**Hand-over after the visit to the vocational college**

The college teaches PLC programming. Its automation teachers want a desktop cylindrical robot arm (turn, lift, reach) with a gripper, so that students can practise pulse control, homing and positioning on something that really moves parts. Other colleges will follow: plan for 100 robots a year.

**The task**
- Pick up and set down parts 20 to 60 mm wide, up to 0.2 kg.
- The parts stand in nests on two arcs, 210 and 250 mm from the turning axis, spread over 180 degrees. They are gripped 130 to 210 mm above the bench.
- A nest accepts a part that arrives up to 2 mm off centre.
- Speeds: turn 90 degrees/s, lift 15 mm/s, reach 100 mm/s.

**What it connects to**
- The college's PLC gives 24 V pulse and direction signals for three axes, and one on/off output for the gripper. Its cable ends in a 37-pin D-sub plug. Students must be able to rewire the signals with a screwdriver.
- Supply is 24 V DC, 3 A at most. The trainer's stop relay cuts it at any moment, and the arm must then stay at its height.

**Room and handling**
- It stands loose on the bench, within 340 x 260 mm for everything that doesn't swing. Cupboard shelves are 400 mm apart.
- One student carries it: 5 kg at most.
- Students will lean on it. A push at the gripper mustn't bend anything for good.

**Use**
- Dry classroom, 15 to 30 °C, switched on for up to four hours at a stretch.

**Our side**
- We are a small workshop for training equipment. There will be no moulds or dies for this product, and one person assembles it with hand tools.

---

**What the nests ask of the three axes**

The nests fix the travels: 180 degrees of turn, 80 mm of lift, and pads that reach both 210 and 250 mm with thin and wide parts alike. With 0.2 kg held some 300 mm out, the turning inertia is about 0.018 for the part, 0.010 for the gripper and 0.007 for the rest, so 0.035 kg m². Reaching 90 degrees/s in 0.2 s takes 7.9 rad/s² × 0.035 = 0.28 N m.

The PLC sends pulses, so steppers without encoders suit the lesson. I use one motor for all three axes: NEMA 17, 34 mm long, 0.26 N m. I count on half of that, 0.13 N m.

**Turning, with a motor inside the bearing**

Direct drive loses twice. 0.13 N m is less than 0.28, and a full step of 1.8 degrees is 9 mm at 300 mm. A 16-tooth pinion on a 112-tooth wheel, module 1, gives 7:1 and about 0.8 N m after losses. A belt would have less play, but its tension would pull on the motor's shaft all the time. The mesh has 0.2 mm of backlash at 56 mm radius, or about 0.5 mm each way at the pads. The motor's screw holes are slots, so the mesh can be set.

The lift motor has to sit under its screw. On top of the turntable it would lift everything by 34 mm, so I hang it inside the wheel's hub. Across its bevelled corners it measures 54 mm, which a thin 60 x 78 x 10 bearing takes with a 2.5 mm hub wall. The leads pass beside it, down into the drum.

Leads that turn need an end to the turning. The range is 210 degrees. Three degrees beyond each end, a lug under the wheel meets a motor screw's head. This also keeps the gripper away from the drivers.

**Staying up without current**

A belt lift drops when the stop relay opens. So does a fast screw: at 8 mm lead the thread climbs at 20 degrees and runs back. A Tr8 screw with 2 mm lead climbs at 5 degrees, under the 8 degrees or so that brass on steel holds by friction. The price is speed: 15 mm/s already means 450 rpm.

Arm, gripper and part weigh 0.95 kg, or 9.3 N, and guide friction may add 15 N. The motor gives 0.13 × 2π / 0.002 × 0.3 = 120 N. With the screw, about 10 N hangs on the motor's own bearings, which is all they are rated for, and guide friction comes on top while the arm climbs. That makes up to 25 N, so the rating is missed. Before release the screw must get a thrust bearing of its own, which isn't in the model yet, and the bearings' life is to be tested.

For the guide I considered a bought rail beside the column. At 15 mm/s the column can do the job itself. It is 20 x 40 V-slot profile, 220 mm long. Four V pads on the printed carriage lie in its slot mouths, and two acetal gibs behind the lips draw them in. The gibs' screws set 0.03 mm of play and take up wear.

The lift motor's 7 W would soften printed PETG in a closed drum. A 5 mm aluminium foot joins motor and column, metal on metal, and leads the heat into the column. I expect about 55 °C, to be measured.

**Reaching out**

A 2 mm screw would need 3,000 rpm for 100 mm/s. A GT2 belt on a 20-tooth pulley moves 40 mm a turn, so 150 rpm is enough. The belt pulls a stainless bar, 8 x 5 x 200 mm, out from under a 20 x 20 profile arm. The motor sits at the arm's rear and helps to balance the gripper.

At full reach the pads hang up to 247 mm beyond the arm's end. Part, gripper and bar make about 870 N mm there. The section modulus is 8 × 5² / 6 = 33 mm³, so the stress is 26 MPa against a proof stress of 400 for cold-drawn 304. Annealed 304 has only about 200, so the order must name the cold-drawn state. Guide and belt clamp are then 53 mm apart and carry about 38 N together. Friction is near 8 N, and the motor gives 0.13 / 0.0064 = 20 N.

At full reach a leaning student tips the robot before the bar bends. Straight ahead, 40 N of weight about 90 mm behind the front edge, over a 200 mm lever, is 18 N at the pads. Toward a corner of the plate the lever is only about 105 mm, so it takes about 35 N. With the normal load that makes (35 × 247 + 870) / 33 = 290 MPa in the bar. I take 35 N at full reach as the design push. Drawn in and over a corner, the robot stands more than 100 N before it tips, and there the 2 mm wall of the gripper frame bends first, at about 190 × 41 / 110 = 71 N.

**Gripping 20 to 60 mm**

A single pivot a finger would turn the pads out of parallel between a 20 and a 60 mm part. So each finger hangs on two 43 mm links as a parallelogram, and two geared links make the fingers move together. The opening runs from 0 to 82 mm.

A standard servo of 2 N m drives one link. At its rated 0.65 N m each pad presses with at least 650 / (2 × 41.4) = 7.8 N. Rubber at a friction of 0.5 then holds 7.8 N against the part's 2 N. A small board turns the PLC's single output into servo pulses, and opens the jaws slightly when the current stays above 0.9 A.

The pads swing forward as they close. A 60 mm part can be placed from 175 to 288 mm, and a 20 mm part from 187 to 300 mm.

**Making a hundred a year without moulds**

- Drum, lid, wheel, deck, carriage and brackets are printed in PETG. They lie so that bearing seats, teeth and sliding faces stand upright on the bed. M3 and M4 threads in prints are melted-in inserts.
- Gripper frame, fingers, links and column foot are laser-cut aluminium, folded where needed. Holes that set a fit are drilled or reamed afterwards.
- Column, arm and slide bar are sawn stock. Bushes and posts are turned steel, so the links turn on a journal and the screws clamp metal.
- The base plate is 20 mm polypropylene, routed in one set-up. Its 15 mm pilot holes take tapping screws from above, and the underside stays flat.

Bought parts include motors, three 24 V drivers, servo, bearing, lead screw, belt parts, switches, and a terminal board with the D-sub socket and screw terminals.

**Wires that turn, climb and slide**

The leads of arm, gripper and lift switch come down the column, pass an 11 mm hole in the deck and run through the hub, where the lift motor's leads join them. They are tied to a post that turns and to a mount in the drum that doesn't, and the free length between them twists. The reach motor's leads hang in an arch 215 mm long, for a span of 142 mm at most.

Each axis homes on a normally closed lever switch. The lift and reach switches are set in slots to switch 0.7 mm before the stop.

**Building it and opening it again**

Bearing and turn motor go into the lid. The turntable is lowered in and clamped from below, then the drum goes on and the whole pedestal is screwed to the plate. The carriage slides down the column, the screw is wound in, and the cap closes the top. The finished arm is bolted on with two screws. A key reaches the gib screws through two holes in the column, so wear is taken up without dismantling.

**Check against the brief**

- Nests at 210 and 250 mm, over 180 degrees: met, with 187 to 288 mm common to all widths and 210 degrees. The arm runs 24 mm beside the axis, so the fingers point about 6 degrees off the radius. Square nests must be turned to suit.
- Grip height 130 to 210 mm: met, 118 to 238 mm.
- Parts 20 to 60 mm, 0.2 kg: met by calculation.
- 2 mm at the nest: to be tested. I estimate 1.2 mm of free play each way at full reach.
- Speeds: torque is in hand, to be tested.
- PLC signals, D-sub and screw terminals: met for the three axes, as the drivers' inputs take 5 to 24 V and the 37 pins have 38 screw terminals. Not shown for the gripper's output: its board is still a bare plate in the model, and its circuit and software have to be worked out.
- 24 V, 3 A: to be measured. I estimate 1.5 A for the three drivers and 0.9 A for the gripper's board, 2.4 A in all.
- Height kept when power is cut: met by the screw's angle. The grip isn't assured then, because the servo has no brake. Whether a part may drop is a question for the college; if not, the fingers need a spring that holds them closed.
- Footprint within 340 x 260 mm: met, 300 x 227 mm with the control box, which overhangs the plate.
- Height under 400 mm: met, 329 mm over the cap's screws and about 355 mm over the switch lead.
- Mass: about 4 kg estimated, to be weighed.
- Leaning: missed for a hard push. At full reach the robot tips at 18 to 35 N, before bar or frame yields. Drawn in over a corner it doesn't tip in time, and about 70 N bends the gripper frame. The gripper is also held to the bar by one M3 screw and a 6 mm deep printed socket, and the printed pieces behind it carry the push as well, so even 35 N is to be tested. Before release the arm must get, in place of its two fixed brackets, a mount that yields to a push at any reach before the robot tips or anything bends for good. That mount has to be worked out and tested, and it may cost some play in height.
- Four hours on: to be tested at all three motors. Those for turn and reach are screwed to printed PETG, which softens from about 70 °C, and have no metal foot to lead their heat away. Their temperature has to be worked out first; if it comes near that, they need aluminium plates.
- No moulds, one person with hand tools: no piece needs a mould. The gripper frame's four clinch nuts need a press, so the frame's supplier must fit them; the rest is to be shown on a first build.

A tight spot is at the lowest lift, where the reach motor passes 8 mm above the drivers' plugs and about 3 mm above their wires. Those wires are laid flat as they leave the plugs: an arch 13 mm high, as between the second and third drivers, would stand about 4 mm into the motor's path. The model doesn't have the yielding mount yet: it still has the arm's two fixed brackets.

design.py (build123d, millimetres) builds the pieces and their assembly, and ends with product, the parts list, where each made piece names the folder of its shop programs. Its other words: bodies: what moves as one, the first standing still; joins: how the copies of a body hold; joints: a tree, each at 0 in the pose drawn; flexible: thin and springy; stops: copies that meet at the end of a range; loops: pins that close a linkage; couples: gears, screws, belts and cables; followers: pushed along until they touch; cables: drawn only; order: each copy with the way it comes from, and how far; show: about six seconds of the product at work; in_place: wound, tied or threaded where it sits; yearly: how many are made in a year; spec: the ratings, loads, sizes and flows of such a product; turn: leaves its place by turning; drives: what moves each axis; tools: tool points with their payload; unit: two parts of one bought reducer or screw. Part 1 of 4:

FILE: design.py
"""PLC training robot arm: a cylindrical robot with three stepper axes and a servo gripper."""
import math

from build123d import *


# ---------------------------------------------------------------- sizes
# Screws: clearance holes, pilot holes for tapping screws, heat-set inserts
CLEAR = {2: 2.3, 2.9: 3.2, 3: 3.4, 3.9: 4.4, 4: 4.5, 5: 5.5}
PILOT = {2.9: 2.3, 3.9: 3}
PAN_HEAD = {2: (4, 1.6), 2.9: (5.5, 2.4), 3: (5.6, 2.4), 3.9: (7.4, 3.2), 4: (8, 3.1), 5: (9.5, 3.7)}
SUNK_HEAD = 2.24  # ISO 10642: head across, in thread diameters
INSERT_L = {3: 4, 4: 6}
PLAY = 0.25  # a side, where a printed piece slides
SNUG = 0.1  # a side, where it locates another
LEAD_IN = 0.5
TRAP_W, TRAP_T, TRAP_END = 4.1, 1.8, 2.4  # room for an M2 nut, and from its middle to the end of that room
EYE_W, EYE_T, EYE_GAP, EYE_L = 5.6, 1.5, 1.1, 3  # the bridge that a cable tie goes round, and the tunnel under it

# Base plate
PLATE_L, PLATE_W, PLATE_T = 300, 200, 20
PLATE_PILOT_DEPTH = 15
AXIS_X, AXIS_Y = 77, 100
TURN = 25  # of the arm to the plate's front edge

# NEMA 17 stepper
MOTOR_S, MOTOR_L, MOTOR_CORNER, MOTOR_FRONT, MOTOR_REAR, MOTOR_SEAM = 42.3, 34, 4.5, 8, 9, 0.4
MOTOR_PITCH, MOTOR_PILOT, MOTOR_TAPPED = 31, 22, 4.5
SHAFT_D, SHAFT_L, SHAFT_FLAT, SHAFT_FLAT_L = 5, 24, 2, 20
PLUG_W, PLUG_T, PLUG_OUT, PLUG_Z, PLUG_GRIP = 14, 4.5, 4, -29.5, 0.05
MOTOR_HOLES = [(x * MOTOR_PITCH / 2, y * MOTOR_PITCH / 2) for x in (-1, 1) for y in (-1, 1)]
MOTOR_BORE = MOTOR_PILOT + 0.3

# Drum and lid
DRUM_D, DRUM_H, DRUM_WALL = 114, 46, 4
FLANGE_D, FLANGE_T, EAR_D = 120, 4, 10
EARS = [(x * 42.5, y * 50) for x in (-1, 1) for y in (-1, 1)]
DRUM_HOLE_D, DRUM_HOLE_Z = 30, 23
PILLAR_R, PILLAR_D, LID_SCREW_Z = 52.5, 8.6, 15  # the lid's screws go in from below
LID_D, LID_T, LID_BOSS_D = 116, 9, 96
BRACKET_W, BRACKET_T, BRACKET_END, BRACKET_HOLE = 50, 4, 91, 30
LID_Z = PLATE_T + DRUM_H
LID_TOP = LID_Z + LID_T

# Turntable bearing 6812 and its clamp rings
BEARING_D, BEARING_OD, BEARING_B, BALL_D, BALLS = 60, 78, 10, 4.5, 24
BEARING_LIP, BEARING_SHOULDER, BEARING_FIT = 3, 2.3, 0.1
BEARING_Z = LID_TOP - BEARING_LIP - BEARING_B
RING_T, RING_NIP, RING_SCREW_R = 4, 0.3, 43.5
HUB_SCREWS = [(x * 25.2, y * 7) for x in (-1, 1) for y in (-1, 1)]
HUB_PAD_D, HUB_PAD_H = 7, 3.5
WAY_W, WAY_END, WAY_NOTCH = 16, 27, 1.2  # cable ways beside the lift motor
POST_T, POST_TIE_Z = 5, 45  # a post on the inner ring takes the pull of the leads

# Turn gearing
MODULE, GEAR_TEETH, PINION_TEETH, BACKLASH = 1, 112, 16, 0.2
CENTRES = MODULE * (GEAR_TEETH + PINION_TEETH) / 2
GEAR_Z, GEAR_T = 80, 10
PINION_Z, PINION_H, PINION_SCREW_Z = 79, 18, 14
TURN_RANGE = (-130, 80)  # it ends before the gripper comes over the drivers
MESH_SLOT = 1  # the turn motor slides in it to set the backlash
OVERRUN, LUG_R, LUG_W, LUG_GAP, HEX_FLATS = 3, 51, 5, 0.6, 5.5  # so many degrees past each end, a lug under the gear meets a motor screw's head

# Deck, column and cap
DECK_D, DECK_T, DECK_HOLE_D, DECK_HOLE_Y, DECK_HEAD_D = 104, 7, 11, -32, 6.2
DECK_Z = GEAR_Z + GEAR_T
DECK_TOP = DECK_Z + DECK_T
DECK_SCREWS = [(0, -45), (0, 45)]
TURN_FLAG_ANGLE, TURN_FLAG_W, TURN_FLAG_R, TURN_FLAG_SEAT, TURN_FLAG_DROP = 140, 8, 62, 50.5, 13
PROFILE, PROFILE_R, CORE_D = 20, 1.5, 4.2  # slot 6 profile, cores for M5
SLOT_MOUTH, SLOT_LIP, SLOT_W, SLOT_SIDE, SLOT_DEPTH = 6.2, 1.8, 11, 3.45, 6.1
V_DEPTH = 1.4  # the column is V-slot profile: its mouths open at 45 degrees, and are the lift's ways
CORE_TAPPED = 14
COLUMN_L, COLUMN_Y, COLUMN_SUNK = 220, 30, 2
COLUMN_Z = DECK_TOP - COLUMN_SUNK
COLUMN_FACE = COLUMN_Y - PROFILE / 2
COLUMN_CORES = [(x * PROFILE / 2, COLUMN_Y) for x in (-1, 1)]
FOOT_T, FOOT_W, FOOT_FRONT, FOOT_REAR, FOOT_REAR_W = DECK_T - COLUMN_SUNK, 60, -21, 40.5, 42  # aluminium plate under the deck
FOOT_PLAY, FOOT_ROOM = 0.15, 0.4  # beside and above it, in the deck's recess
KEYHOLE_D, KEYHOLE_Z = 3, 120  # a hexagon key reaches the gibs' screws through the column
CAP_W, CAP_FRONT, CAP_T, CAP_WEB = 40, -20, 12, 3
CAP_POCKET, CAP_RELIEF, CAP_RELIEF_L, CAP_ROOM = 6, 2, 5.3, 0.7  # under the cap, for the flag and for the brackets' tops
CAP_Z = COLUMN_Z + COLUMN_L - COLUMN_SUNK

# Lift drive: Tr8 x 2
SCREW_D, SCREW_LEAD, SCREW_L = 8, 2, 200
COUPLING_D, COUPLING_L, COUPLING_Z, COUPLING_STEP, COUPLING_SCREW = 19, 25, 105, 13, 4.5
NUT_FLANGE, NUT_FLANGE_T, NUT_BARREL, NUT_L, NUT_CIRCLE = 22, 3.5, 10.2, 15, 16
NUT_SEAT = 14.5
CARRIAGE_W, CARRIAGE_FRONT, CARRIAGE_H, CARRIAGE_Z = 44, -14, 48, 237
CARRIAGE_TOP = CARRIAGE_Z + CARRIAGE_H
CARRIAGE_HOLE = (-11, 13, 4, 8)  # x, y, diameter, depth
LIFT_FLAG_X, LIFT_FLAG_Y, LIFT_FLAG_T, LIFT_FLAG_L, LIFT_FLAG_H, LIFT_FLAG_BAR, LIFT_FLAG_SUNK = 12, -1, 7, 16, 9, 4, 8
LIFT_FLAG_TAB = 2  # behind the flag's post; it presses the switch
LIFT_RANGE = (-95, CAP_Z + CAP_POCKET - CARRIAGE_TOP - LIFT_FLAG_H)

# Lift guide: two gibs behind the lips draw the carriage's four V pads into the column's mouths
CARRIAGE_GAP, SKIRT_W, SKIRT_T, SKIRT_H, SPUR_W = 0.5, 32, 7.5, 18, 10
CARRIAGE_REAR = COLUMN_FACE - CARRIAGE_GAP
V_PAD_L, V_PAD_H = 12, 1.7
V_PAD_Z = (V_PAD_L / 2 - SKIRT_H, CARRIAGE_H - V_PAD_L / 2)
GIB_L, GIB_W, GIB_T, GIB_PITCH, GIB_PLAY = 50, 8.6, 2.5, 35, 0.03  # the screws set the play, and take up wear
GIB_Y, GIB_Z = COLUMN_FACE + SLOT_LIP + GIB_PLAY, sum(V_PAD_Z) / 2
GIB_HOLES = [(0, s * GIB_PITCH / 2) for s in (-1, 1)]
GIB_INSERTS = [(x, CARRIAGE_REAR, GIB_Z - v) for x, _ in COLUMN_CORES for _, v in GIB_HOLES]
SPUR_H = CARRIAGE_Z + LIFT_RANGE[0] - DECK_TOP  # the spur lands on the deck

# Arm; x runs rearward from the profile's front end, y and z from its middle
ARM_L, ARM_X, ARM_Z = 200, -54, 257
ARM_Y = CARRIAGE_FRONT - PROFILE / 2
ANGLE_X, ANGLE_W, ANGLE_H, ANGLE_L, ANGLE_T, ANGLE_WEB, ANGLE_SCREW_Z = 16.5, 15, 22, 17, 3, 1.6, 13
BAR_W, BAR_T, BAR_L, BAR_X, BAR_Z, BAR_TAPPED = 8, 5, 200, -27, -14, 8
FRONT_T, FRONT_BOTTOM, WINDOW_PLAY, IDLER_EAR_T, IDLER_EAR_R = 4, -24, 0.3, 4.5, 9
GUIDE_L, GUIDE_W, GUIDE_H, GUIDE_FLOOR, GUIDE_PLAY = 6, 12, 8, 1.8, 0.03  # the bar lies in an acetal U, which a set screw closes as it wears
GUIDE_Z = BAR_Z - BAR_T / 2 - GUIDE_PLAY - GUIDE_FLOOR
SEAT_WALL, SEAT_FLOOR, SEAT_FLOOR_L, SEAT_LIP = 2, 2.5, 4.5, 1.5
KEY_W, KEY_H, KEY_L = SLOT_MOUTH - 0.4, 1.2, 3  # keys that clock printed pieces in a slot
BELT_Z, IDLER_X, PULLEY_X = -26, 12, 188
BELT_PITCH, BELT_W, BELT_BACK, BELT_LAND, BELT_TOOTH, PULLEY_TEETH = 2, 6, 0.38, 0.25, 0.7, 20  # GT2
PITCH_R = PULLEY_TEETH * BELT_PITCH / (2 * math.pi)
PULLEY_D, PULLEY_HUB, PULLEY_FACE, IDLER_D, IDLER_W = 16, 7, 7, 18, 9
MOTOR_PLATE_W, MOTOR_PLATE_T, MOTOR_PLATE_SCREWS = 42, 4, (-14, 6)
SHELF_X, SHELF_Z, SHELF_W, SHELF_L, SHELF_T = 15, 33, 8, 14, EYE_T + 1  # a shelf on the motor plate takes the pull of the arm's leads
CLAMP_FRONT, CLAMP_REAR, CLAMP_W, CLAMP_BOTTOM, CLAMP_FINGER = -18, 4, 14, -13, -20
CLAMP_X = BAR_X + BAR_L
HOLDER_L, HOLDER_T, HOLDER_BACK, HOLDER_LEG, HOLDER_DROP, HOLDER_SCREW = 26, 4, 2.6, 12, 28, 21
REACH_RANGE = (-3, 110)
SLOT_NUT_W, SLOT_NUT_L, SLOT_NUT_T = 5.8, 10, 3.1
STOP_X = CLAMP_X + CLAMP_FRONT - REACH_RANGE[1] - SLOT_NUT_W / 2

# Lever microswitch 20 x 10
SWITCH_L, SWITCH_H, SWITCH_T, SWITCH_FOOT, SWITCH_PITCH, SWITCH_TAG = 19.8, 10.2, 6.4, 2.9, 9.5, 6.4
LEVER_HINGE, LEVER_L, LEVER_LIFT, LEVER_TRAVEL, SWITCH_TAGS = (-8.6, 7.6), 16, 12.5, 10.5, (-8, 0.8, 8)
SWITCH_PRESSED = 8.4  # the lever's tip above the holes at a stop: it switches at 9.1, give or take 0.8, and bottoms 0.8 further
SWITCH_SLOT = 2  # the lift and reach switches slide in it, and each is set to switch 0.7 before its stop
TURN_SWITCH_R, TURN_SWITCH_ANGLE, TURN_SWITCH_SLOT = 70.5, TURN + TURN_FLAG_ANGLE + TURN_RANGE[0], 1.6
LIFT_SWITCH_X, LIFT_SWITCH_Y, LIFT_SWITCH_Z = CAP_W / 2 + 0.5, 17.5, SWITCH_PRESSED + CAP_POCKET - LIFT_FLAG_H + LIFT_FLAG_TAB
HOLDER_SWITCH, HOLDER_NUT_Y = (SWITCH_PRESSED, -18), -0.6

# Gripper; x runs rearward from the geared pivots, z up from the frame's underside
FRAME_T, FRAME_BEND, FRAME_REAR, FRAME_H, FRAME_BAR_Z = 2, 2, 25, 51, 24
FRAME_NOSE, FRAME_NOSE_W, FRAME_W, FRAME_REAR_W, ROOF_W, ROOF_FRONT, ROOF_PITCH = -26, 35, 70, 66, 43, -4, 8.5
FRAME_FLARE, ROOF_R, CLINCH_HOLE = (9, 26), 2, 4.2
ADAPTER_W, ADAPTER_T, ADAPTER_H, ADAPTER_SCREW = 42, 6, 25, 15
SECTOR_MODULE, SECTOR_TEETH, SECTOR_PRESSURE = 2, 13, 25
PIVOT_Y = SECTOR_MODULE * SECTOR_TEETH / 2
INNER_PIVOT = (-20, -8)  # of a plain link from its geared one, on the far side
LINK_L, LINK_T, LINK_ANGLE, GEARED_W, PLAIN_W = 43, 3, 17, 8, 6
JOURNAL_D, JOURNAL_PLAY, BUSH_D, BUSH_BORE, END_PLAY = 4.5, 0.05, 6, 3.1, 0.15
FINGER_T, FINGER_BEND, FINGER_H, FINGER_Z = 1.5, 1.5, 30, -6
FINGER_OUT, FINGER_IN, FINGER_HEEL, FINGER_KNEE, FINGER_TIP, FINGER_TIP_Y = 6, -13, 5, -31, -52, -3.5
WEB_HOLE, WEB_NOTCH, JAW_SCREWS, PAD_T = (-12, 5), (-6, 10, 3), [(-39.5, -6.5), (-10.5, -2.5)], 1.5
TONGUE_T, TONGUE_BOSS, TONGUE_NECK = 5, 4, (-18, -3)  # the jaw's two tongues lie inside the finger's flanges
GRIP_RANGE = (-12, 71)  # at 71 the pads meet
SERVO_L, SERVO_W, SERVO_AXIS, SERVO_UP, SERVO_DOWN, SERVO_CAP = 40.4, 20, 10.1, 10, 26.7, 7.5  # standard size servo
SERVO_EARS, SERVO_EAR_T, SERVO_EAR_HOLE, SERVO_PITCH, SPLINE_D, SPLINE_TOP = 54.5, 2.5, 4.4, (49.5, 10), 5.9, 15.4
SERVO_MID = SERVO_AXIS - SERVO_L / 2
SERVO_HOLES = [(SERVO_MID + x * SERVO_PITCH[0] / 2, y * SERVO_PITCH[1] / 2) for x in (-1, 1) for y in (-1, 1)]
STANDOFF_L, HORN_D, HORN_T, HORN_HUB, HORN_CIRCLE, HORN_HOLES = 10, 20, 2.5, 9, 14, (6.2, 3.2)
HORN_PILOT, STANDOFF_HOLE = HORN_HUB + 0.1, 4.5  # the horn's hub sets the gears' centres, and the standoffs float until they are tight
SERVO_Z = FRAME_T + STANDOFF_L + SERVO_EAR_T
LINK_Z = SERVO_Z - SPLINE_TOP - HORN_T - LINK_T
STANDOFFS = [(-y, -PIVOT_Y - x) for x, y in SERVO_HOLES]

# Drivers, terminal board and control box
DRIVER_W, DRIVER_L, DRIVER_H, DRIVER_FEET, DRIVER_COVER, DRIVER_SCREW_X = 33.5, 118, 75.5, 112, 22, 11.5
DRIVERS = [(196 + 34 * k, 61.5) for k in range(3)]
DRIVER_PLUGS, DRIVER_PLUG_H, DRIVER_WIRE_X, POLE, POLE_DEPTH = (-27.5, 27.5), 11, 12.5, 5.08, 1
RAIL_X, RAIL_Y, RAIL_L, RAIL_W, RAIL_H, RAIL_SCREWS = 228, 166, 140, 35, 7.5, (-28, 52)  # EN 60715
CARRIER_L, CARRIER_W, CARRIER_H, CARD_Z, END_CLAMP_T = 116, 80, 32, 27, 9.5
TERMINALS, TERMINAL_PITCH, TERMINAL_DEPTH, TERMINAL_ROWS = 19, 5, 2.5, ((-15, 10), (-3, 15))
BOX_X, BOX_Y, BOX_L, BOX_W, BOX_H, BOX_WALL, BOX_FLOOR = 81, 195, 80, 60, 32, 2, 3
BOX_SCREWS, BOX_LUGS, BOX_LUG_Z = [(-22, -13), (30, -4)], (-22, 22), 5
ANCHOR_X, ANCHOR_W, ANCHOR_T, ANCHOR_TIE_Z = 31.5, 4, 1.6, 5.2  # a tie holds the box's leads to this bar
KNOB_AT, KNOB_D, KNOB_H, BUTTON_AT, BOX_NOTCH = (29, 0), 15, 16, (13, 15), (-20, 10, 7)
BOARD_X, BOARD_Y, BOARD_L, BOARD_W, BOARD_T, BOARD_Z, BOARD_HOLE_D = -8, -2, 58, 48, 1.6, 9, 3.2
BOARD_HOLES = [(x * (BOARD_L / 2 - 4), y * (BOARD_W / 2 - 4)) for x in (-1, 1) for y in (-1, 1)]
SUPPLY_PINS, SERVO_PINS = [(10 + 2.5 * k, -19.5) for k in range(4)], [(-17 + 2.5 * k, -19.5) for k in range(3)]  # JST XH
POT_PINS, BUTTON_PINS = [(13 + 2 * k, 19) for k in range(3)], [(15 + 2 * k, 11) for k in range(2)]  # JST PH
TIE_MOUNTS, TIE_MOUNT_S, TIE_MOUNT_H, BRIDGE_Y, BRIDGE_T = [(16, 13), (172, 13)], 16, 5.5, 6.15, 1.5
DRUM_MOUNT = (60, 68)  # inside the drum
TIE_BLOCK_W, TIE_BLOCK_L, TIE_BLOCK_H, TIE_BLOCK_SCREW = 12, 14, 3.5, (-7, 0, 1.8)
TIE_BLOCKS = [(-1, 308), (-1, 248), (-1, 129), (1, 230), (1, 132)]  # side of the column, and height; under their ties

# Wiring
WIRE_D, SUPPLY_D, LAY = 1.3, 1.6, 24  # 0.34 and 0.5 mm2; a pair is twisted once in each lay
WIRE_BEND = 5.5  # under the reach motor's path, wires are laid over as they leave the drivers' plugs
PAIR, THIN_BUNDLE, BUNDLE, TRUNK_BUNDLE = 2.7, 3.2, 6.2, 8.6
SERVO_PLUG, SWITCH_PLUG = (3, 2.54, 4, 22), (2, 2.5, 4, 18)  # poles, pitch, thickness, length

PLATE_SCREWS = ([(AXIS_X + x, AXIS_Y + y) for x, y in EARS]
                + [(x + DRIVER_SCREW_X, y + s * DRIVER_FEET / 2) for x, y in DRIVERS for s in (-1, 1)]
                + [(RAIL_X + x, RAIL_Y) for x in RAIL_SCREWS] + [(BOX_X + x, BOX_Y + y) for x, y in BOX_SCREWS] + TIE_MOUNTS + [DRUM_MOUNT])

UP, DOWN, LEFT, RIGHT, FORE, BACK = (0, 0, 1), (0, 0, -1), (-1, 0, 0), (1, 0, 0), (0, -1, 0), (0, 1, 0)
STANDING = (Align.CENTER, Align.CENTER, Align.MIN)
CUT = Mode.SUBTRACT


# ---------------------------------------------------------------- features
def polar(r, angle):
    return (r * math.cos(math.radians(angle)), r * math.sin(math.radians(angle)))


def corners(r):
    return [polar(r, 45 + 90 * k) for k in range(4)]


def facing(point, way):
    """The place at a point whose z points that way."""
    return Plane(point, z_dir=way).location


def block(x0, x1, y0, y1, z0, z1, mode=Mode.ADD):
    with Locations((x0, y0, z0)):
        Box(x1 - x0, y1 - y0, z1 - z0, align=(Align.MIN,) * 3, mode=mode)


def disc(d, z0, z1, spots=((0, 0),), mode=Mode.ADD):
    with Locations(*[(x, y, z0) for x, y in spots]):
        Cylinder(d / 2, z1 - z0, align=STANDING, mode=mode)


def peg(d, length, starts, way, mode=Mode.ADD):
    with Locations(*[facing(p, way) for p in starts]):
        Cylinder(d / 2, length, align=STANDING, mode=mode)


def holes(d, depth, starts, way):
    peg(d, depth, starts, way, CUT)


def slots(d, length, z0, z1, spots):
    """Upright holes, drawn out along x."""
    with BuildSketch(Plane.XY.offset(z0), mode=Mode.PRIVATE) as section:
        with Locations(*spots):
            SlotCenterToCenter(length, d)
    extrude(section.sketch, amount=z1 - z0, mode=CUT)


def switch_slots(plane, depth):
    """Slots for a switch's two screws, drawn out along the plane's x and sunk along its normal."""
    with BuildSketch(plane, mode=Mode.PRIVATE) as section:
        with GridLocations(0, SWITCH_PITCH, 1, 2):
            SlotCenterToCenter(SWITCH_SLOT, CLEAR[2])
    extrude(section.sketch, amount=depth, mode=CUT)


def countersinks(d, starts, way, down_to):
    """Cones of 90 degrees, d across at the face."""
    with Locations(*[facing(p, way) for p in starts]):
        Cone(d / 2, down_to / 2, (d - down_to) / 2, align=STANDING, mode=CUT)


def mouth(d, start, way):
    """Lead-in of a round hole."""
    countersinks(d + 2 * LEAD_IN, [start], way, d - LEAD_IN)


def funnel(w, h, plane):
    """Lead-in of a rectangular opening, along the plane's normal."""
    with BuildSketch(plane, mode=Mode.PRIVATE) as opening:
        Rectangle(w + 2 * LEAD_IN, h + 2 * LEAD_IN)
    extrude(opening.sketch, amount=1.5 * LEAD_IN, taper=45, mode=CUT)


def insert_holes(m, depth, starts, way):
    holes(m + 1, depth, starts, way)


def level(spots, z):
    return [(x, y, z) for x, y in spots]


def gear_outline(module, teeth, backlash, pressure=20, first=0.0):
    """Involute spur teeth; the middle of the first lies at that angle."""
    pitch, alpha = module * teeth / 2, math.radians(pressure)
    base, root, tip = pitch * math.cos(alpha), pitch - 1.25 * module, pitch + module
    involute = lambda a: math.tan(a) - a
    half = lambda r: math.degrees((math.pi * module - backlash) / (4 * pitch) + involute(alpha) - involute(math.acos(min(base / r, 1))))
    foot = max(base, root)
    flank = (foot, (foot + pitch) / 2, pitch, (pitch + tip) / 2, tip)
    with BuildSketch() as outline:
        with BuildLine():
            for k in range(teeth):
                a = first + 360 * k / teeth
                for side in (-1, 1):
                    points = [polar(r, a + side * half(r)) for r in flank]
                    for arc in ([points[::2]] if teeth > 40 else [points[:3], points[2:]]):
                        ThreePointArc(*arc)
                    if foot > root:
                        Line(polar(root, a + side * half(foot)), points[0])
                Line(polar(tip, a - half(tip)), polar(tip, a + half(tip)))
                Line(polar(root, a + half(foot)), polar(root, a + 360 / teeth - half(foot)))
        make_face()
    return outline.sketch


def profile_section(cells, bevel=LEAD_IN):
    """Slot 6 aluminium profile, 20 deep and cells x 20 wide, with bevelled mouths."""
    taper = SLOT_DEPTH - SLOT_SIDE
    side = [(SLOT_MOUTH / 2 + bevel, 0), (SLOT_MOUTH / 2, bevel), (SLOT_MOUTH / 2, SLOT_LIP), (SLOT_W / 2, SLOT_LIP), (SLOT_W / 2, SLOT_SIDE), (SLOT_W / 2 - taper, SLOT_DEPTH)]
    cores = [(k - (cells - 1) / 2) * PROFILE for k in range(cells)]
    mouths = [Location((x, s * PROFILE / 2), 90 + 90 * s) for x in cores for s in (-1, 1)] + [Location((s * cells * PROFILE / 2, 0), 90 * s) for s in (-1, 1)]
    with BuildSketch() as section:
        RectangleRounded(cells * PROFILE, PROFILE, PROFILE_R)
        with Locations(*mouths):
            Polygon(*side, *[(-u, v) for u, v in side[::-1]], align=None, mode=CUT)
        with Locations(*[(x, 0) for x in cores]):
            Circle(CORE_D / 2, mode=CUT)
        if cells == 2:  # the hollow between the cores
            half = [(2.7, -8.2), (2.7, -6.25), (6.1, -2.85), (6.1, 2.85), (2.7, 6.25), (2.7, 8.2)]
            Polygon(*half, *[(-x, y) for x, y in half[::-1]], align=None, mode=CUT)
    return section.sketch


def shoe_section():
    """T-shaped rib in a profile's slot; y runs into the slot from the profile's face. Pressed inward, its V nose centres on the slot's floor."""
    neck, head, nose = SLOT_MOUTH / 2 - PLAY, SLOT_W / 2 - PLAY, SLOT_W / 2 + SLOT_SIDE - GUIDE_PLAY
    side = [(neck, -PLAY), (neck, SLOT_LIP + PLAY), (head, SLOT_LIP + PLAY), (head, nose - head), (head - 2, nose - head + 2)]
    with BuildSketch() as section:
        Polygon(*side, *[(-u, v) for u, v in side[::-1]], align=None)
    return section.sketch


def foot_outline(play=0):
    side = [(FOOT_W / 2, FOOT_FRONT), (FOOT_W / 2, -FOOT_FRONT), (FOOT_REAR_W / 2, FOOT_REAR)]
    with BuildSketch() as outline:
        Polygon(*side, *[(-x, y) for x, y in side[::-1]], align=None)
        fillet(outline.vertices(), 2)
        if play:
            offset(amount=play)
    return outline.sketch


def motor_room():
    """Opening for the lift motor with a cable way at the front and at the rear."""
    with BuildSketch() as room:
        Rectangle(MOTOR_S + 0.7, MOTOR_S + 0.7)
        chamfer(room.vertices(), MOTOR_CORNER)
        RectangleRounded(WAY_W, 2 * WAY_END, 2)
    return room.sketch


# ---------------------------------------------------------------- base and turntable
def make_base_plate():
    with BuildPart() as plate:
        block(0, PLATE_L, 0, PLATE_W, 0, PLATE_T)
        holes(PILOT[3.9], PLATE_PILOT_DEPTH, level(PLATE_SCREWS, PLATE_T), DOWN)
    return plate.part


def make_drum():
    with BuildPart() as drum:
        with BuildSketch():
            Circle(FLANGE_D / 2)
            for x, y in EARS:
                with Locations(Location((x, y), math.degrees(math.atan2(y, x)))):
                    Circle(EAR_D / 2)
                    Rectangle(EAR_D, EAR_D, align=(Align.MAX, Align.CENTER))
        extrude(amount=FLANGE_T)
        disc(DRUM_D, 0, DRUM_H)
        disc(DRUM_D - 2 * DRUM_WALL, 0, DRUM_H, mode=CUT)
        disc(PILLAR_D, 0, DRUM_H, corners(PILLAR_R))
        disc(PILLAR_D + 1, 0, LID_SCREW_Z + 5, corners(PILLAR_R - 1))
        disc(CLEAR[3], 0, DRUM_H, corners(PILLAR_R), CUT)
        disc(3 * SUNK_HEAD + 0.2, 0, LID_SCREW_Z - 0.1, corners(PILLAR_R), CUT)
        countersinks(3 * SUNK_HEAD + 0.2, level(corners(PILLAR_R), LID_SCREW_Z - 0.1), UP, 3)
        disc(CLEAR[3.9], 0, FLANGE_T, EARS, CUT)
        holes(DRUM_HOLE_D, DRUM_D, [(0, 0, DRUM_HOLE_Z)], FORE)
        side = MOTOR_S / 2 + 0.5  # the turn motor reaches through the wall
        block(0, DRUM_D, -side, side, DRUM_H + LID_T - BRACKET_T - MOTOR_L - 1, DRUM_H, CUT)
    return drum.part


def make_drum_lid():
    """Carries the bearing, the turn motor and the turn switch; z = 0 lies on the drum."""
    foot, side = BEARING_Z - LID_Z + RING_NIP, MOTOR_S / 2 + 0.4
    with BuildPart() as lid:
        disc(LID_D, 0, LID_T)
        disc(LID_BOSS_D, foot, 0)
        with BuildSketch(Plane.XY.offset(LID_T)):
            with Locations((BRACKET_END / 2, 0)):
                RectangleRounded(BRACKET_END, BRACKET_W, 2)
        extrude(amount=-BRACKET_T)
        with BuildSketch(Plane.XY.offset(LID_T)):  # ledge with slots that set the switch
            with Locations(Rot(0, 0, TURN_SWITCH_ANGLE) * Pos(TURN_SWITCH_R, 0)):
                with Locations((4.5, 0)):
                    RectangleRounded(24, 18, 2, align=(Align.MAX, Align.CENTER))
                with GridLocations(0, SWITCH_PITCH, 1, 2):
                    SlotCenterToCenter(TURN_SWITCH_SLOT, CLEAR[2], mode=CUT)
        extrude(amount=-BRACKET_T)
        block(CENTRES - side, CENTRES + side, -side, side, foot, LID_T - BRACKET_T, CUT)
        disc(BEARING_OD + BEARING_FIT, foot, LID_T - BEARING_LIP, mode=CUT)
        mouth(BEARING_OD, (0, 0, foot), UP)
        disc(BEARING_OD - 2 * BEARING_SHOULDER, 0, LID_T, mode=CUT)
        disc(BRACKET_HOLE, LID_T - BRACKET_T, LID_T, [(CENTRES, 0)], CUT)
        slots(CLEAR[3], MESH_SLOT, LID_T - BRACKET_T, LID_T, [(CENTRES + x, y) for x, y in MOTOR_HOLES])
        insert_holes(3, 6, level(corners(PILLAR_R), 0), UP)
        insert_holes(3, 7, level(corners(RING_SCREW_R), foot), UP)
    return lid.part


def make_outer_ring():
    with BuildPart() as ring:
        disc(LID_BOSS_D - 1, 0, RING_T)
        disc(BEARING_OD - 2 * BEARING_SHOULDER, 0, RING_T, mode=CUT)
        block(CENTRES - MOTOR_S / 2 - 0.6, LID_D, -LID_D / 2, LID_D / 2, 0, RING_T, CUT)
        disc(CLEAR[3], 0, RING_T, corners(RING_SCREW_R), CUT)
    return ring.part


def make_inner_ring():
    eye = POST_TIE_Z - BEARING_Z + RING_T
    with BuildPart() as ring:
        disc(BEARING_D + 2 * BEARING_SHOULDER, 0, RING_T)
        disc(HUB_PAD_D, -HUB_PAD_H, 0, HUB_SCREWS)
        extrude(motor_room(), amount=RING_T, mode=CUT)
        block(-WAY_W / 2, WAY_W / 2, 0, BEARING_D, 0, RING_T, CUT)  # open behind the lift motor's plug
        disc(CLEAR[3], -HUB_PAD_H, RING_T, HUB_SCREWS, CUT)
        block(-EYE_W / 2, EYE_W / 2, -WAY_END - POST_T, -WAY_END, eye - EYE_L / 2 - 2, 0)
        block(-EYE_W, EYE_W, -WAY_END - EYE_T - EYE_GAP, -WAY_END - EYE_T, eye - EYE_L / 2, eye + EYE_L / 2, CUT)
    return ring.part


def make_turn_gear():
    """Toothed wheel with the hub that runs in the bearing; z = 0 is the underside of the teeth."""
    shoulder, foot = BEARING_Z + BEARING_B - GEAR_Z, BEARING_Z + RING_NIP - GEAR_Z
    head = math.degrees(math.atan2(MOTOR_PITCH / 2, CENTRES - MOTOR_PITCH / 2) + HEX_FLATS / math.sqrt(3) / LUG_R)
    lug = (head - TURN - TURN_RANGE[0] + OVERRUN, 360 - head - TURN - TURN_RANGE[1] - OVERRUN)
    with BuildPart() as gear:
        disc(BEARING_D - BEARING_FIT, foot, shoulder)
        chamfer(gear.edges().sort_by(Axis.Z)[0], LEAD_IN)
        disc(BEARING_D + 2 * BEARING_SHOULDER, shoulder, 0)
        extrude(gear_outline(MODULE, GEAR_TEETH, BACKLASH), amount=GEAR_T, dir=UP)
        with BuildSketch(Plane.XZ.rotated((0, 0, lug[0]))):
            with Locations((LUG_R, 0)):
                Rectangle(LUG_W, GEAR_Z - LID_TOP - LUG_GAP, align=(Align.CENTER, Align.MAX))
        revolve(revolution_arc=lug[1] - lug[0])
        extrude(Pos(0, 0, foot) * motor_room(), amount=GEAR_T - foot, mode=CUT)
        block(-WAY_W / 2, WAY_W / 2, 0, BEARING_D, foot, foot + WAY_NOTCH, CUT)  # the lift motor's plug is drawn out here
        with BuildSketch(Plane.YZ):  # ramp from the deck's cable hole to the front cable way
            Polygon((1 - WAY_END, GEAR_T), (DECK_HOLE_Y - DECK_HOLE_D / 2, GEAR_T), (DECK_HOLE_Y - DECK_HOLE_D / 2, GEAR_T - 2), (-WAY_END, -4), (1 - WAY_END, -4), align=None)
        extrude(amount=WAY_W / 2 - 2, both=True, mode=CUT)
        disc(CLEAR[3], foot, GEAR_T, HUB_SCREWS, CUT)
        disc(CLEAR[3], 0, GEAR_T, DECK_SCREWS, CUT)
        disc(6.4, 0, 2, DECK_SCREWS, CUT)
    return gear.part


def make_pinion():
    depth = LID_TOP - BRACKET_T + SHAFT_L - PINION_Z
    with BuildPart() as pinion:
        extrude(gear_outline(MODULE, PINION_TEETH, BACKLASH), amount=PINION_H, dir=UP)
        with BuildSketch():  # D bore for the motor's shaft
            Circle(SHAFT_D / 2 + 0.05)
            with Locations((0, SHAFT_FLAT + 0.05)):
                Rectangle(SHAFT_D, SHAFT_D, align=(Align.CENTER, Align.MIN), mode=CUT)
        extrude(amount=depth, mode=CUT)
        countersinks(SHAFT_D + 2 * LEAD_IN, [(0, 0, 0)], UP, SHAFT_D - 1)
        insert_holes(3, 8, [(0, SHAFT_FLAT + 0.6, PINION_SCREW_Z)], BACK)
        holes(3.2, 2, [(0, SHAFT_FLAT - 0.5, PINION_SCREW_Z)], BACK)
    return pinion.part


def make_deck():
    with BuildPart() as deck:
        disc(DECK_D, 0, DECK_T)
        extrude(foot_outline(FOOT_PLAY), amount=FOOT_T + FOOT_ROOM, dir=UP, mode=CUT)
        chamfer(deck.faces().sort_by(Axis.Z)[0].inner_wires()[0].edges(), LEAD_IN)
        disc(MOTOR_BORE, 0, DECK_T, mode=CUT)
        disc(DECK_HEAD_D, 0, DECK_T, MOTOR_HOLES, CUT)  # round the heads of the motor's screws
        disc(DECK_HOLE_D, 0, DECK_T, [(0, DECK_HOLE_Y)], CUT)
        mouth(DECK_HOLE_D, (0, DECK_HOLE_Y, DECK_T), DOWN)
        with BuildSketch(Plane.XY.offset(DECK_T)):  # window for the column
            with Locations((0, COLUMN_Y)):
                RectangleRounded(2 * PROFILE + 0.3, PROFILE + 0.3, 1)
        extrude(amount=-COLUMN_SUNK, mode=CUT)
        funnel(2 * PROFILE + 0.3, PROFILE + 0.3, Plane((0, COLUMN_Y, DECK_T), RIGHT, DOWN))
        insert_holes(3, 5.5, level(DECK_SCREWS, 0), UP)
        with Locations(Rot(0, 0, TURN_FLAG_ANGLE)):
            block(TURN_FLAG_SEAT, DECK_D, -TURN_FLAG_W / 2 - 0.1, TURN_FLAG_W / 2 + 0.1, 0, DECK_T, CUT)
            insert_holes(3, 6, [(TURN_FLAG_SEAT, 0, DECK_T / 2)], LEFT)
    return deck.part


def make_column_foot():
    """Joins lift motor and column, metal on metal, and leads the motor's heat into the column."""
    with BuildPart() as foot:
        extrude(foot_outline(), amount=FOOT_T, dir=UP)
        disc(MOTOR_BORE, 0, FOOT_T, mode=CUT)
        disc(CLEAR[3], 0, FOOT_T, MOTOR_HOLES, CUT)
        disc(3, 0, FOOT_T, HUB_SCREWS, CUT)
        disc(CLEAR[5], 0, FOOT_T, COLUMN_CORES, CUT)
        countersinks(5 * SUNK_HEAD, level(COLUMN_CORES, 0), UP, 5)
    return foot.part


def make_turn_flag():
    """Reaches over the gear and down to the turn switch; the origin lies on its screw, at the deck."""
    out, top, leg = TURN_FLAG_R - TURN_FLAG_SEAT, DECK_T / 2, 4.3
    with BuildPart() as flag:
        with BuildSketch(Plane.XZ):
            Polygon((0, top), (0, 0.2 - top), (out - leg, 0.2 - top), (out - leg, -top - TURN_FLAG_DROP), (out, -top - TURN_FLAG_DROP), (out, top), align=None)
        extrude(amount=TURN_FLAG_W / 2, both=True)
        chamfer(flag.edges().filter_by(Axis.Z).group_by(Axis.X)[-1], 1)
        holes(CLEAR[3], out, [(0, 0, 0)], RIGHT)
    return flag.part


# ---------------------------------------------------------------- column and carriage
def make_column():
    cores = [(x, 0) for x, _ in COLUMN_CORES]
    with BuildPart() as column:
        extrude(profile_section(2, V_DEPTH), amount=COLUMN_L)
        holes(KEYHOLE_D, PROFILE, [(x, PROFILE / 2, KEYHOLE_Z) for x, _ in cores], FORE)
        holes(5, CORE_TAPPED, level(cores, 0), UP)
        holes(5, CORE_TAPPED, level(cores, COLUMN_L), DOWN)
    return column.part


def make_column_cap():
    with BuildPart() as cap:
        block(-CAP_W / 2, CAP_W / 2, CAP_FRONT, COLUMN_FACE + PROFILE, 0, CAP_T)
        block(-CAP_W / 2, CAP_W / 2, COLUMN_FACE - 0.1, COLUMN_FACE + PROFILE, 0, COLUMN_SUNK, CUT)
        chamfer(cap.edges().group_by(Axis.Z)[0].sort_by(Axis.Y)[-1], LEAD_IN)
        disc(CLEAR[5], 0, CAP_T, COLUMN_CORES, CUT)
        disc(SCREW_D + 0.6, 0, CAP_T, mode=CUT)  # the screw's end floats here
        mouth(SCREW_D + 0.6, (0, 0, 0), UP)
        block(LIFT_FLAG_X - CAP_ROOM, CAP_W / 2, LIFT_FLAG_Y - CAP_ROOM, LIFT_FLAG_Y + LIFT_FLAG_T + CAP_ROOM, 0, CAP_POCKET, CUT)  # its roof is the lift's upper stop
        with Locations(*[(s * ANGLE_X, CARRIAGE_FRONT + CAP_ROOM, 0) for s in (-1, 1)]):
            block(-ANGLE_W / 2 - CAP_ROOM, ANGLE_W / 2 + CAP_ROOM, -CAP_RELIEF_L, 0, 0, CAP_RELIEF, CUT)
        block(CAP_W / 2, LIFT_SWITCH_X, LIFT_SWITCH_Y - SWITCH_L / 2, LIFT_SWITCH_Y + SWITCH_L / 2, COLUMN_SUNK, CAP_T)  # holds the switch off the column
        switch_slots(Plane((LIFT_SWITCH_X, LIFT_SWITCH_Y, LIFT_SWITCH_Z), UP, LEFT), CAP_WEB + 3.5)
        with Locations(*[(LIFT_SWITCH_X - CAP_WEB, LIFT_SWITCH_Y + s * SWITCH_PITCH / 2, 0) for s in (-1, 1)]):  # the nuts go in from below
            block(-TRAP_T, 0, -TRAP_W / 2, TRAP_W / 2, 0, LIFT_SWITCH_Z + SWITCH_SLOT / 2 + TRAP_END, CUT)
    return cap.part


def make_lift_carriage():
    with BuildPart() as carriage:
        block(-CARRIAGE_W / 2, CARRIAGE_W / 2, CARRIAGE_FRONT, CARRIAGE_REAR, 0, CARRIAGE_H)
        block(-SKIRT_W / 2, SKIRT_W / 2, CARRIAGE_REAR - SKIRT_T, CARRIAGE_REAR, -SKIRT_H, 0)
        block(-SPUR_W / 2, SPUR_W / 2, CARRIAGE_REAR - SKIRT_T, CARRIAGE_REAR, -SPUR_H, -SKIRT_H)
        with BuildSketch(Plane.XZ.offset(-CARRIAGE_REAR)):
            with Locations(*[(x, z) for x, _ in COLUMN_CORES for z in V_PAD_Z]):
                Rectangle(SLOT_MOUTH + 2 * (V_DEPTH + CARRIAGE_GAP), V_PAD_L)
        extrude(amount=V_PAD_H, dir=BACK, taper=45)
        insert_holes(3, SKIRT_T, GIB_INSERTS, FORE)
        holes(*CARRIAGE_HOLE[2:], [(*CARRIAGE_HOLE[:2], CARRIAGE_H)], DOWN)
        disc(NUT_FLANGE + 0.8, 0, NUT_SEAT, mode=CUT)
        disc(NUT_BARREL + 0.3, 0, CARRIAGE_H, mode=CUT)
        mouth(NUT_BARREL + 0.3, (0, 0, NUT_SEAT), UP)
        holes(PILOT[2.9], 11, level(corners(NUT_CIRCLE / 2), NUT_SEAT), UP)
        insert_holes(4, 8, [(s * ANGLE_X, CARRIAGE_FRONT, ARM_Z + PROFILE / 2 + ANGLE_SCREW_Z - CARRIAGE_Z) for s in (-1, 1)], BACK)
        block(LIFT_FLAG_X - 0.1, LIFT_FLAG_X + LIFT_FLAG_T + 0.1, LIFT_FLAG_Y - 0.1, LIFT_FLAG_Y + LIFT_FLAG_T + 0.1, CARRIAGE_H - LIFT_FLAG_SUNK, CARRIAGE_H, CUT)
    return carriage.part


def make_gib():
    """Runs behind the lips of a slot; z = 0 faces them."""
    with BuildPart() as gib:
        with BuildSketch():
            RectangleRounded(GIB_W, GIB_L, 3)
        extrude(amount=GIB_T)
        disc(CLEAR[3], 0, GIB_T, GIB_HOLES, CUT)
        countersinks(3 * SUNK_HEAD, level(GIB_HOLES, GIB_T), DOWN, 3)
    return gib.part


def make_lift_flag():
    with BuildPart() as flag:
        block(0, LIFT_FLAG_T, 0, LIFT_FLAG_T, -LIFT_FLAG_SUNK, LIFT_FLAG_H)
        chamfer(flag.edges().group_by(Axis.Z)[0], LEAD_IN)
        block(0, LIFT_FLAG_L, 0, LIFT_FLAG_T, LIFT_FLAG_H - LIFT_FLAG_BAR, LIFT_FLAG_H)
        block(0, LIFT_FLAG_L, LIFT_FLAG_T, 2 * LIFT_FLAG_T, 0, LIFT_FLAG_TAB)
    return flag.part


def make_arm_bracket():
    """Ribbed angle; its back lies on y = 0, its foot on z = 0."""
    with BuildPart() as angle:
        with BuildSketch(Plane.YZ):
            Polygon((0, 0), (0, ANGLE_H), (-ANGLE_T, ANGLE_H), (-ANGLE_L, ANGLE_T), (-ANGLE_L, 0), align=None)
        extrude(amount=ANGLE_W / 2, both=True)
        block(ANGLE_WEB - ANGLE_W / 2, ANGLE_W / 2 - ANGLE_WEB, -ANGLE_L, -ANGLE_T, ANGLE_T, ANGLE_H, CUT)
        holes(CLEAR[4], ANGLE_T, [(0, 0, ANGLE_SCREW_Z)], FORE)
        holes(CLEAR[5], ANGLE_T, [(0, -PROFILE / 2, 0)], UP)
    return angle.part


# ---------------------------------------------------------------- arm
def make_arm():
    with BuildPart() as arm:
        extrude(Plane.YZ * profile_section(1), amount=ARM_L)
        holes(5, CORE_TAPPED, [(0, 0, 0)], RIGHT)
    return arm.part


def make_front_plate():
    """Carries the bar's guide and the idler; the origin lies on the arm's core."""
    half, under = PROFILE / 2, -PROFILE / 2 - 0.2
    with BuildPart() as plate:
        with BuildSketch(Plane.YZ):
            Polygon((-half, half), (-half, FRONT_BOTTOM), (half - IDLER_EAR_T, BELT_Z - IDLER_EAR_R), (half, BELT_Z - IDLER_EAR_R), (half, half), align=None)
            fillet(vertices().group_by(Axis.Y)[-1], PROFILE_R)
        extrude(amount=-FRONT_T)
        with BuildSketch(Plane.XZ.offset(-half)):
            Polygon((0, under), (0, BELT_Z - IDLER_EAR_R), (IDLER_X + IDLER_EAR_R, BELT_Z - IDLER_EAR_R), (IDLER_X + IDLER_EAR_R, under), align=None)
            fillet(vertices().group_by(Axis.X)[-1].sort_by(Axis.Y)[0], IDLER_EAR_R - 1)
        extrude(amount=IDLER_EAR_T)
        block(0, GUIDE_L + SEAT_LIP, -GUIDE_W / 2 - SEAT_WALL, half, GUIDE_Z, under)  # the guide's seat
        block(0, SEAT_FLOOR_L, -GUIDE_W / 2 - SEAT_WALL, half, GUIDE_Z - SEAT_FLOOR, GUIDE_Z)
        with BuildSketch(Plane.XY.offset(GUIDE_Z)):
            near, far, end = -GUIDE_W / 2, GUIDE_W / 2 + 2 * SNUG, GUIDE_L + SNUG
            Polygon((0, near), (end, near), (end + SEAT_LIP, near + SEAT_LIP), (end + SEAT_LIP, far - SEAT_LIP), (end, far), (0, far), align=None)
        extrude(amount=under - GUIDE_Z, dir=UP, mode=CUT)
        holes(IDLER_D + 0.8, PROFILE, [(IDLER_X, half - IDLER_EAR_T, BELT_Z)], FORE)
        insert_holes(3, half - GUIDE_W / 2, [(GUIDE_L / 2, half, BAR_Z)], FORE)
        block(0, KEY_L, -KEY_W / 2, KEY_W / 2, half - 4, half - 1)  # keys in the upper and the rear slot
        block(0, KEY_L, half - 4, half - 1, -KEY_W / 2, KEY_W / 2)
        block(-FRONT_T, 0, -BAR_W / 2 - WINDOW_PLAY, BAR_W / 2 + WINDOW_PLAY, BAR_Z - BAR_T / 2 - WINDOW_PLAY, BAR_Z + BAR_T / 2 + WINDOW_PLAY, CUT)
        funnel(BAR_W + 2 * WINDOW_PLAY, BAR_T + 2 * WINDOW_PLAY, Plane((-FRONT_T, 0, BAR_Z), BACK, RIGHT))
        holes(CLEAR[5], FRONT_T, [(0, 0, 0)], LEFT)
        holes(5.2, IDLER_EAR_T, [(IDLER_X, half, BELT_Z)], FORE)
    return plate.part


GUIDE_WALL = [(x, BAR_W / 2 + GUIDE_PLAY + flare) for x, flare in ((0, LEAD_IN), (LEAD_IN, 0), (GUIDE_L - LEAD_IN, 0), (GUIDE_L, LEAD_IN))]


def make_bar_guide():
    with BuildPart() as guide:
        block(0, GUIDE_L, -GUIDE_W / 2, GUIDE_W / 2, 0, GUIDE_H)
        with BuildSketch(Plane.XY.offset(GUIDE_FLOOR)):
            Polygon(*[(x, -y) for x, y in GUIDE_WALL], *GUIDE_WALL[::-1], align=None)
        extrude(amount=GUIDE_H, mode=CUT)
    return guide.part


def make_motor_plate():
    """Slides along the arm to tighten the belt; the origin lies on the motor's axis, at the arm's side."""
    half, top = MOTOR_PLATE_W / 2, PROFILE / 2 - BELT_Z
    with BuildPart() as plate:
        block(-half, half, 0, MOTOR_PLATE_T, -half, top)
        fillet(plate.edges().filter_by(Axis.Y).group_by(Axis.Z)[0], 4)
        fillet(plate.edges().filter_by(Axis.Y).group_by(Axis.Z)[-1], 1.5)
        with Locations((SHELF_X, MOTOR_PLATE_T + SHELF_L, SHELF_Z)):
            block(-SHELF_W / 2, SHELF_W / 2, -SHELF_L, 0, -SHELF_T, 0)
            block(-EYE_L / 2, EYE_L / 2, -EYE_W - EYE_GAP - 0.4, -EYE_W, -SHELF_T, 0, CUT)
        holes(MOTOR_BORE, MOTOR_PLATE_T, [(0, 0, 0)], BACK)
        mouth(MOTOR_BORE, (0, MOTOR_PLATE_T, 0), FORE)
        holes(CLEAR[3], MOTOR_PLATE_T, [(x, 0, z) for x, z in MOTOR_HOLES], BACK)
        countersinks(3 * SUNK_HEAD, [(x, 0, z) for x, z in MOTOR_HOLES if z > 0], BACK, 3)
        holes(CLEAR[4], MOTOR_PLATE_T, [(x, 0, -BELT_Z) for x in MOTOR_PLATE_SCREWS], BACK)
    return plate.part


def make_slide_bar():
    with BuildPart() as bar:
        block(0, BAR_L, -BAR_W / 2, BAR_W / 2, -BAR_T / 2, BAR_T / 2)
        holes(3, BAR_TAPPED, [(0, 0, 0)], RIGHT)
        holes(3, BAR_TAPPED, [(BAR_L, 0, 0)], LEFT)
    return bar.part


def make_belt_clamp():
    """Joins belt and bar, runs in the arm's lower slot and presses the reach switch; the origin is the bar's rear end."""
    arm, half, belt = -PROFILE / 2 - BAR_Z, CLAMP_W / 2, BELT_Z + PITCH_R - BAR_Z
    with BuildPart() as clamp:
        block(CLAMP_FRONT, CLAMP_REAR, -half, half, CLAMP_BOTTOM, arm - PLAY)
        chamfer(clamp.edges().filter_by(Axis.Y).group_by(Axis.X)[-1].sort_by(Axis.Z)[0], 5)  # room for the pulley
        extrude(Plane.YZ.offset(CLAMP_FRONT) * Pos(0, arm) * shoe_section(), amount=CLAMP_REAR - CLAMP_FRONT, dir=RIGHT)
        with BuildSketch(Plane.XY.offset(CLAMP_BOTTOM)):
            Polygon((CLAMP_FRONT, -half), (REACH_RANGE[0] - 2, CLAMP_FINGER), (REACH_RANGE[0], CLAMP_FINGER), (REACH_RANGE[0], -half), align=None)
        extrude(amount=10)
        block(CLAMP_FRONT, 0, -BAR_W / 2 - SNUG, BAR_W / 2 + SNUG, -BAR_T / 2 - SNUG, BAR_T / 2 + SNUG, CUT)
        funnel(BAR_W, BAR_T, Plane((CLAMP_FRONT, 0, 0), BACK, RIGHT))
        holes(CLEAR[3], CLAMP_REAR, [(0, 0, 0)], RIGHT)
        with BuildSketch(Plane.XZ.offset(-half)):  # toothed slot for the belt
            with Locations((0, belt - BELT_LAND)):
                Rectangle(4 * CLAMP_W, BELT_BACK + BELT_LAND + 0.05, align=(Align.CENTER, Align.MIN))
                with Locations(*[(x, 0) for x in range(CLAMP_FRONT - 2, CLAMP_REAR + 3) if (x + CLAMP_X - IDLER_X) % BELT_PITCH == 1]):
                    Rectangle(1.4, BELT_TOOTH + 0.05, align=(Align.CENTER, Align.MAX))
        extrude(amount=half + BELT_W / 2 + 0.2, mode=CUT)
    return clamp.part

def make_switch_holder():
    """Sets the reach axis's home along the arm's front slot; y = 0 lies on the arm."""
    half = PROFILE / 2
    with BuildPart() as holder:
        block(0, HOLDER_L, -HOLDER_T, 0, -half, half)
        fillet(holder.edges().filter_by(Axis.Y).group_by(Axis.X)[-1], 1.5)
        block(0, HOLDER_LEG, -HOLDER_T, 0, -HOLDER_DROP, -half)
        block(0, HOLDER_LEG, 0, HOLDER_BACK, -HOLDER_DROP, -half - 0.2)
        block(0, KEY_L, 0, KEY_H, -KEY_W / 2, KEY_W / 2)
        with BuildSketch(Plane.XZ):
            SlotCenterPoint((HOLDER_SCREW - 7, 0), (HOLDER_SCREW, 0), CLEAR[3])
        extrude(amount=HOLDER_T, mode=CUT)
        switch_slots(Plane((HOLDER_SWITCH[0], -HOLDER_T, HOLDER_SWITCH[1]), RIGHT, BACK), HOLDER_T + HOLDER_BACK)
        with Locations(*[(0, 0, HOLDER_SWITCH[1] + s * SWITCH_PITCH / 2) for s in (-1, 1)]):  # channels for the nuts
            block(HOLDER_SWITCH[0] - SWITCH_SLOT / 2 - TRAP_END, HOLDER_LEG, HOLDER_NUT_Y, HOLDER_BACK, -TRAP_W / 2, TRAP_W / 2, CUT)
    return holder.part


# ---------------------------------------------------------------- gripper
def make_gripper_adapter():
    with BuildPart() as adapter:
        block(0, ADAPTER_T, -ADAPTER_W / 2, ADAPTER_W / 2, -ADAPTER_H / 2, ADAPTER_H / 2)
        block(0, ADAPTER_T, -BAR_W / 2 - SNUG, BAR_W / 2 + SNUG, -BAR_T / 2 - SNUG, BAR_T / 2 + SNUG, CUT)
        funnel(BAR_W + 2 * SNUG, BAR_T + 2 * SNUG, Plane((ADAPTER_T, 0, 0), BACK, LEFT))
        insert_holes(3, ADAPTER_T, [(0, s * ADAPTER_SCREW, 0) for s in (-1, 1)], RIGHT)
    return adapter.part


def frame_floor():
    """Outline of the gripper frame's floor, seen from above."""
    side = [(FRAME_NOSE, FRAME_NOSE_W / 2), (-8, FRAME_W / 2), (6, FRAME_W / 2), (10, FRAME_REAR_W / 2), (FRAME_REAR, FRAME_REAR_W / 2)]
    with BuildSketch() as floor:
        Polygon(*[(x, -y) for x, y in side], *side[::-1], align=None)
        fillet(floor.vertices().filter_by_position(Axis.X, FRAME_NOSE, 7), 4)
    return floor.sketch


def frame_holes():
    """Holes in the frame's floor, rear wall and roof: diameter and place."""
    floor = ([(3.2, (INNER_PIVOT[0], s * (PIVOT_Y + INNER_PIVOT[1]))) for s in (-1, 1)] + [(STANDOFF_HOLE, p) for p in STANDOFFS]
             + [(HORN_PILOT, (0, -PIVOT_Y)), (CLINCH_HOLE, (0, PIVOT_Y))])
    wall = [(CLEAR[3], (k * ADAPTER_SCREW, FRAME_BAR_Z)) for k in (-1, 0, 1)]
    roof = [(CLINCH_HOLE, (ROOF_FRONT + 5, k * ROOF_PITCH)) for k in (-1, 0, 1)]  # spare M3 threads
    return floor, wall, roof


def make_gripper_frame():
    floor, wall, roof = frame_holes()
    with BuildPart() as frame:
        with BuildSketch(Plane.XZ):
            with Locations((FRAME_REAR, 0)):
                RectangleRounded(200, FRAME_H, FRAME_BEND + FRAME_T, align=(Align.MAX, Align.MIN))
            with Locations((FRAME_REAR - FRAME_T, FRAME_T)):
                RectangleRounded(200, FRAME_H - 2 * FRAME_T, FRAME_BEND, align=(Align.MAX, Align.MIN), mode=CUT)
        extrude(amount=FRAME_W, both=True)
        extrude(frame_floor(), amount=FRAME_H, dir=UP, mode=Mode.INTERSECT)
        with BuildSketch(Plane.YZ):  # the wall narrows to the roof
            side = [(FRAME_W / 2 + 1, -1), (FRAME_W / 2 + 1, FRAME_FLARE[0]), (FRAME_REAR_W / 2, FRAME_FLARE[0]), (ROOF_W / 2, FRAME_FLARE[1]), (ROOF_W / 2, FRAME_H + 1)]
            Polygon(*side, *[(-y, z) for y, z in side[::-1]], align=None)
        extrude(amount=50, both=True, mode=Mode.INTERSECT)
        block(FRAME_NOSE, ROOF_FRONT, -FRAME_W, FRAME_W, FRAME_H / 2, FRAME_H, CUT)
        fillet(frame.edges().filter_by(Axis.Z).filter_by_position(Axis.Z, FRAME_H - FRAME_T, FRAME_H).group_by(Axis.X)[0], ROOF_R)
        for d, (x, y) in floor:
            holes(d, FRAME_T, [(x, y, 0)], UP)
        for d, (y, z) in wall:
            holes(d, FRAME_T, [(FRAME_REAR, y, z)], LEFT)
        for d, (x, y) in roof:
            holes(d, FRAME_T, [(x, y, FRAME_H)], DOWN)
    return frame.part


def geared_link(mesh, gaps):
    """Link along x with a toothed sector round the origin. It meets the other link at the angle mesh, and its teeth lie between two gaps, counted in pitches from there."""
    step, root = 360 / SECTOR_TEETH, SECTOR_MODULE * (SECTOR_TEETH / 2 - 1.25)
    ends = [mesh + k * step for k in gaps]
    first = ends[0] + step / 2
    with BuildSketch() as link:
        add(gear_outline(SECTOR_MODULE, SECTOR_TEETH, BACKLASH, SECTOR_PRESSURE, first))
        Polygon((0, 0), *[polar(LINK_L, a) for a in (ends[0], sum(ends) / 2, ends[1])], align=None, mode=Mode.INTERSECT)
        Circle(root)
        with Locations((LINK_L / 2, 0)):
            SlotCenterToCenter(LINK_L, GEARED_W)
        with Locations((LINK_L, 0)):
            Circle(GEARED_W / 2 + 0.5)
            Circle(JOURNAL_D / 2, mode=CUT)
    return link.sketch


def make_drive_link():
    with BuildPart() as link:
        extrude(geared_link(LINK_ANGLE - 180, (-1.5, 3.5)), amount=LINK_T, dir=UP)
        disc(HORN_HOLES[0], 0, LINK_T, mode=CUT)
        disc(HORN_HOLES[1], 0, LINK_T, [(s * HORN_CIRCLE / 2, 0) for s in (-1, 1)], CUT)
    return link.part


def make_idle_link():
    with BuildPart() as link:
        extrude(geared_link(180 - LINK_ANGLE, (-4, 2)), amount=LINK_T, dir=UP)
        disc(JOURNAL_D, 0, LINK_T, mode=CUT)
    return link.part


def make_plain_link():
    with BuildPart() as link:
        with BuildSketch():
            with Locations((LINK_L / 2, 0)):
                Rectangle(LINK_L, PLAIN_W)
            with Locations((0, 0), (LINK_L, 0)):
                Circle(PLAIN_W / 2 + 1)
                Circle(JOURNAL_D / 2, mode=CUT)
        extrude(amount=LINK_T)
    return link.part


JOURNAL_L = LINK_T + 2 * END_PLAY
BUSH_L = -LINK_Z - LINK_T - END_PLAY
POST_L = FINGER_Z + FINGER_H / 2 - FINGER_T - LINK_Z - LINK_T - END_PLAY
SPACER_L = FINGER_H - 2 * FINGER_T - POST_L - JOURNAL_L
BUSH_CHAMFER = 0.3


def shouldered_bush(length):
    """The link turns on the journal, from z = 0; the screw clamps the bush, not the link."""
    with BuildPart() as bush:
        disc(JOURNAL_D - JOURNAL_PLAY, 0, JOURNAL_L)
        chamfer(bush.edges().sort_by(Axis.Z)[0], BUSH_CHAMFER)
        disc(BUSH_D, JOURNAL_L, JOURNAL_L + length)
        disc(BUSH_BORE, 0, JOURNAL_L + length, mode=CUT)
    return bush.part


def make_pivot_bush():
    return shouldered_bush(BUSH_L)


def make_finger_post():
    return shouldered_bush(POST_L)


def make_finger_spacer():
    with BuildPart() as spacer:
        disc(BUSH_D, 0, SPACER_L)
        disc(BUSH_BORE, 0, SPACER_L, mode=CUT)
    return spacer.part


def finger_flange():
    """A finger seen from above: the origin is its outer pivot, the tip points to -x and the pad to -y."""
    flat = FINGER_OUT - FINGER_T - FINGER_BEND
    with BuildSketch() as flange:
        Polygon((FINGER_HEEL, FINGER_OUT), (FINGER_KNEE, FINGER_OUT), (FINGER_KNEE, flat), (FINGER_KNEE - 6.5, flat), (FINGER_TIP, FINGER_TIP_Y),
                (FINGER_TIP, FINGER_IN), (INNER_PIVOT[0] + 2, FINGER_IN), (FINGER_HEEL, -4), align=None)
        fillet([v for v in flange.vertices() if v.Y < 0 and v.X > FINGER_KNEE], 4)
    return flange.sketch


FINGER_SCREWS = [(0, 0), INNER_PIVOT, *JAW_SCREWS]
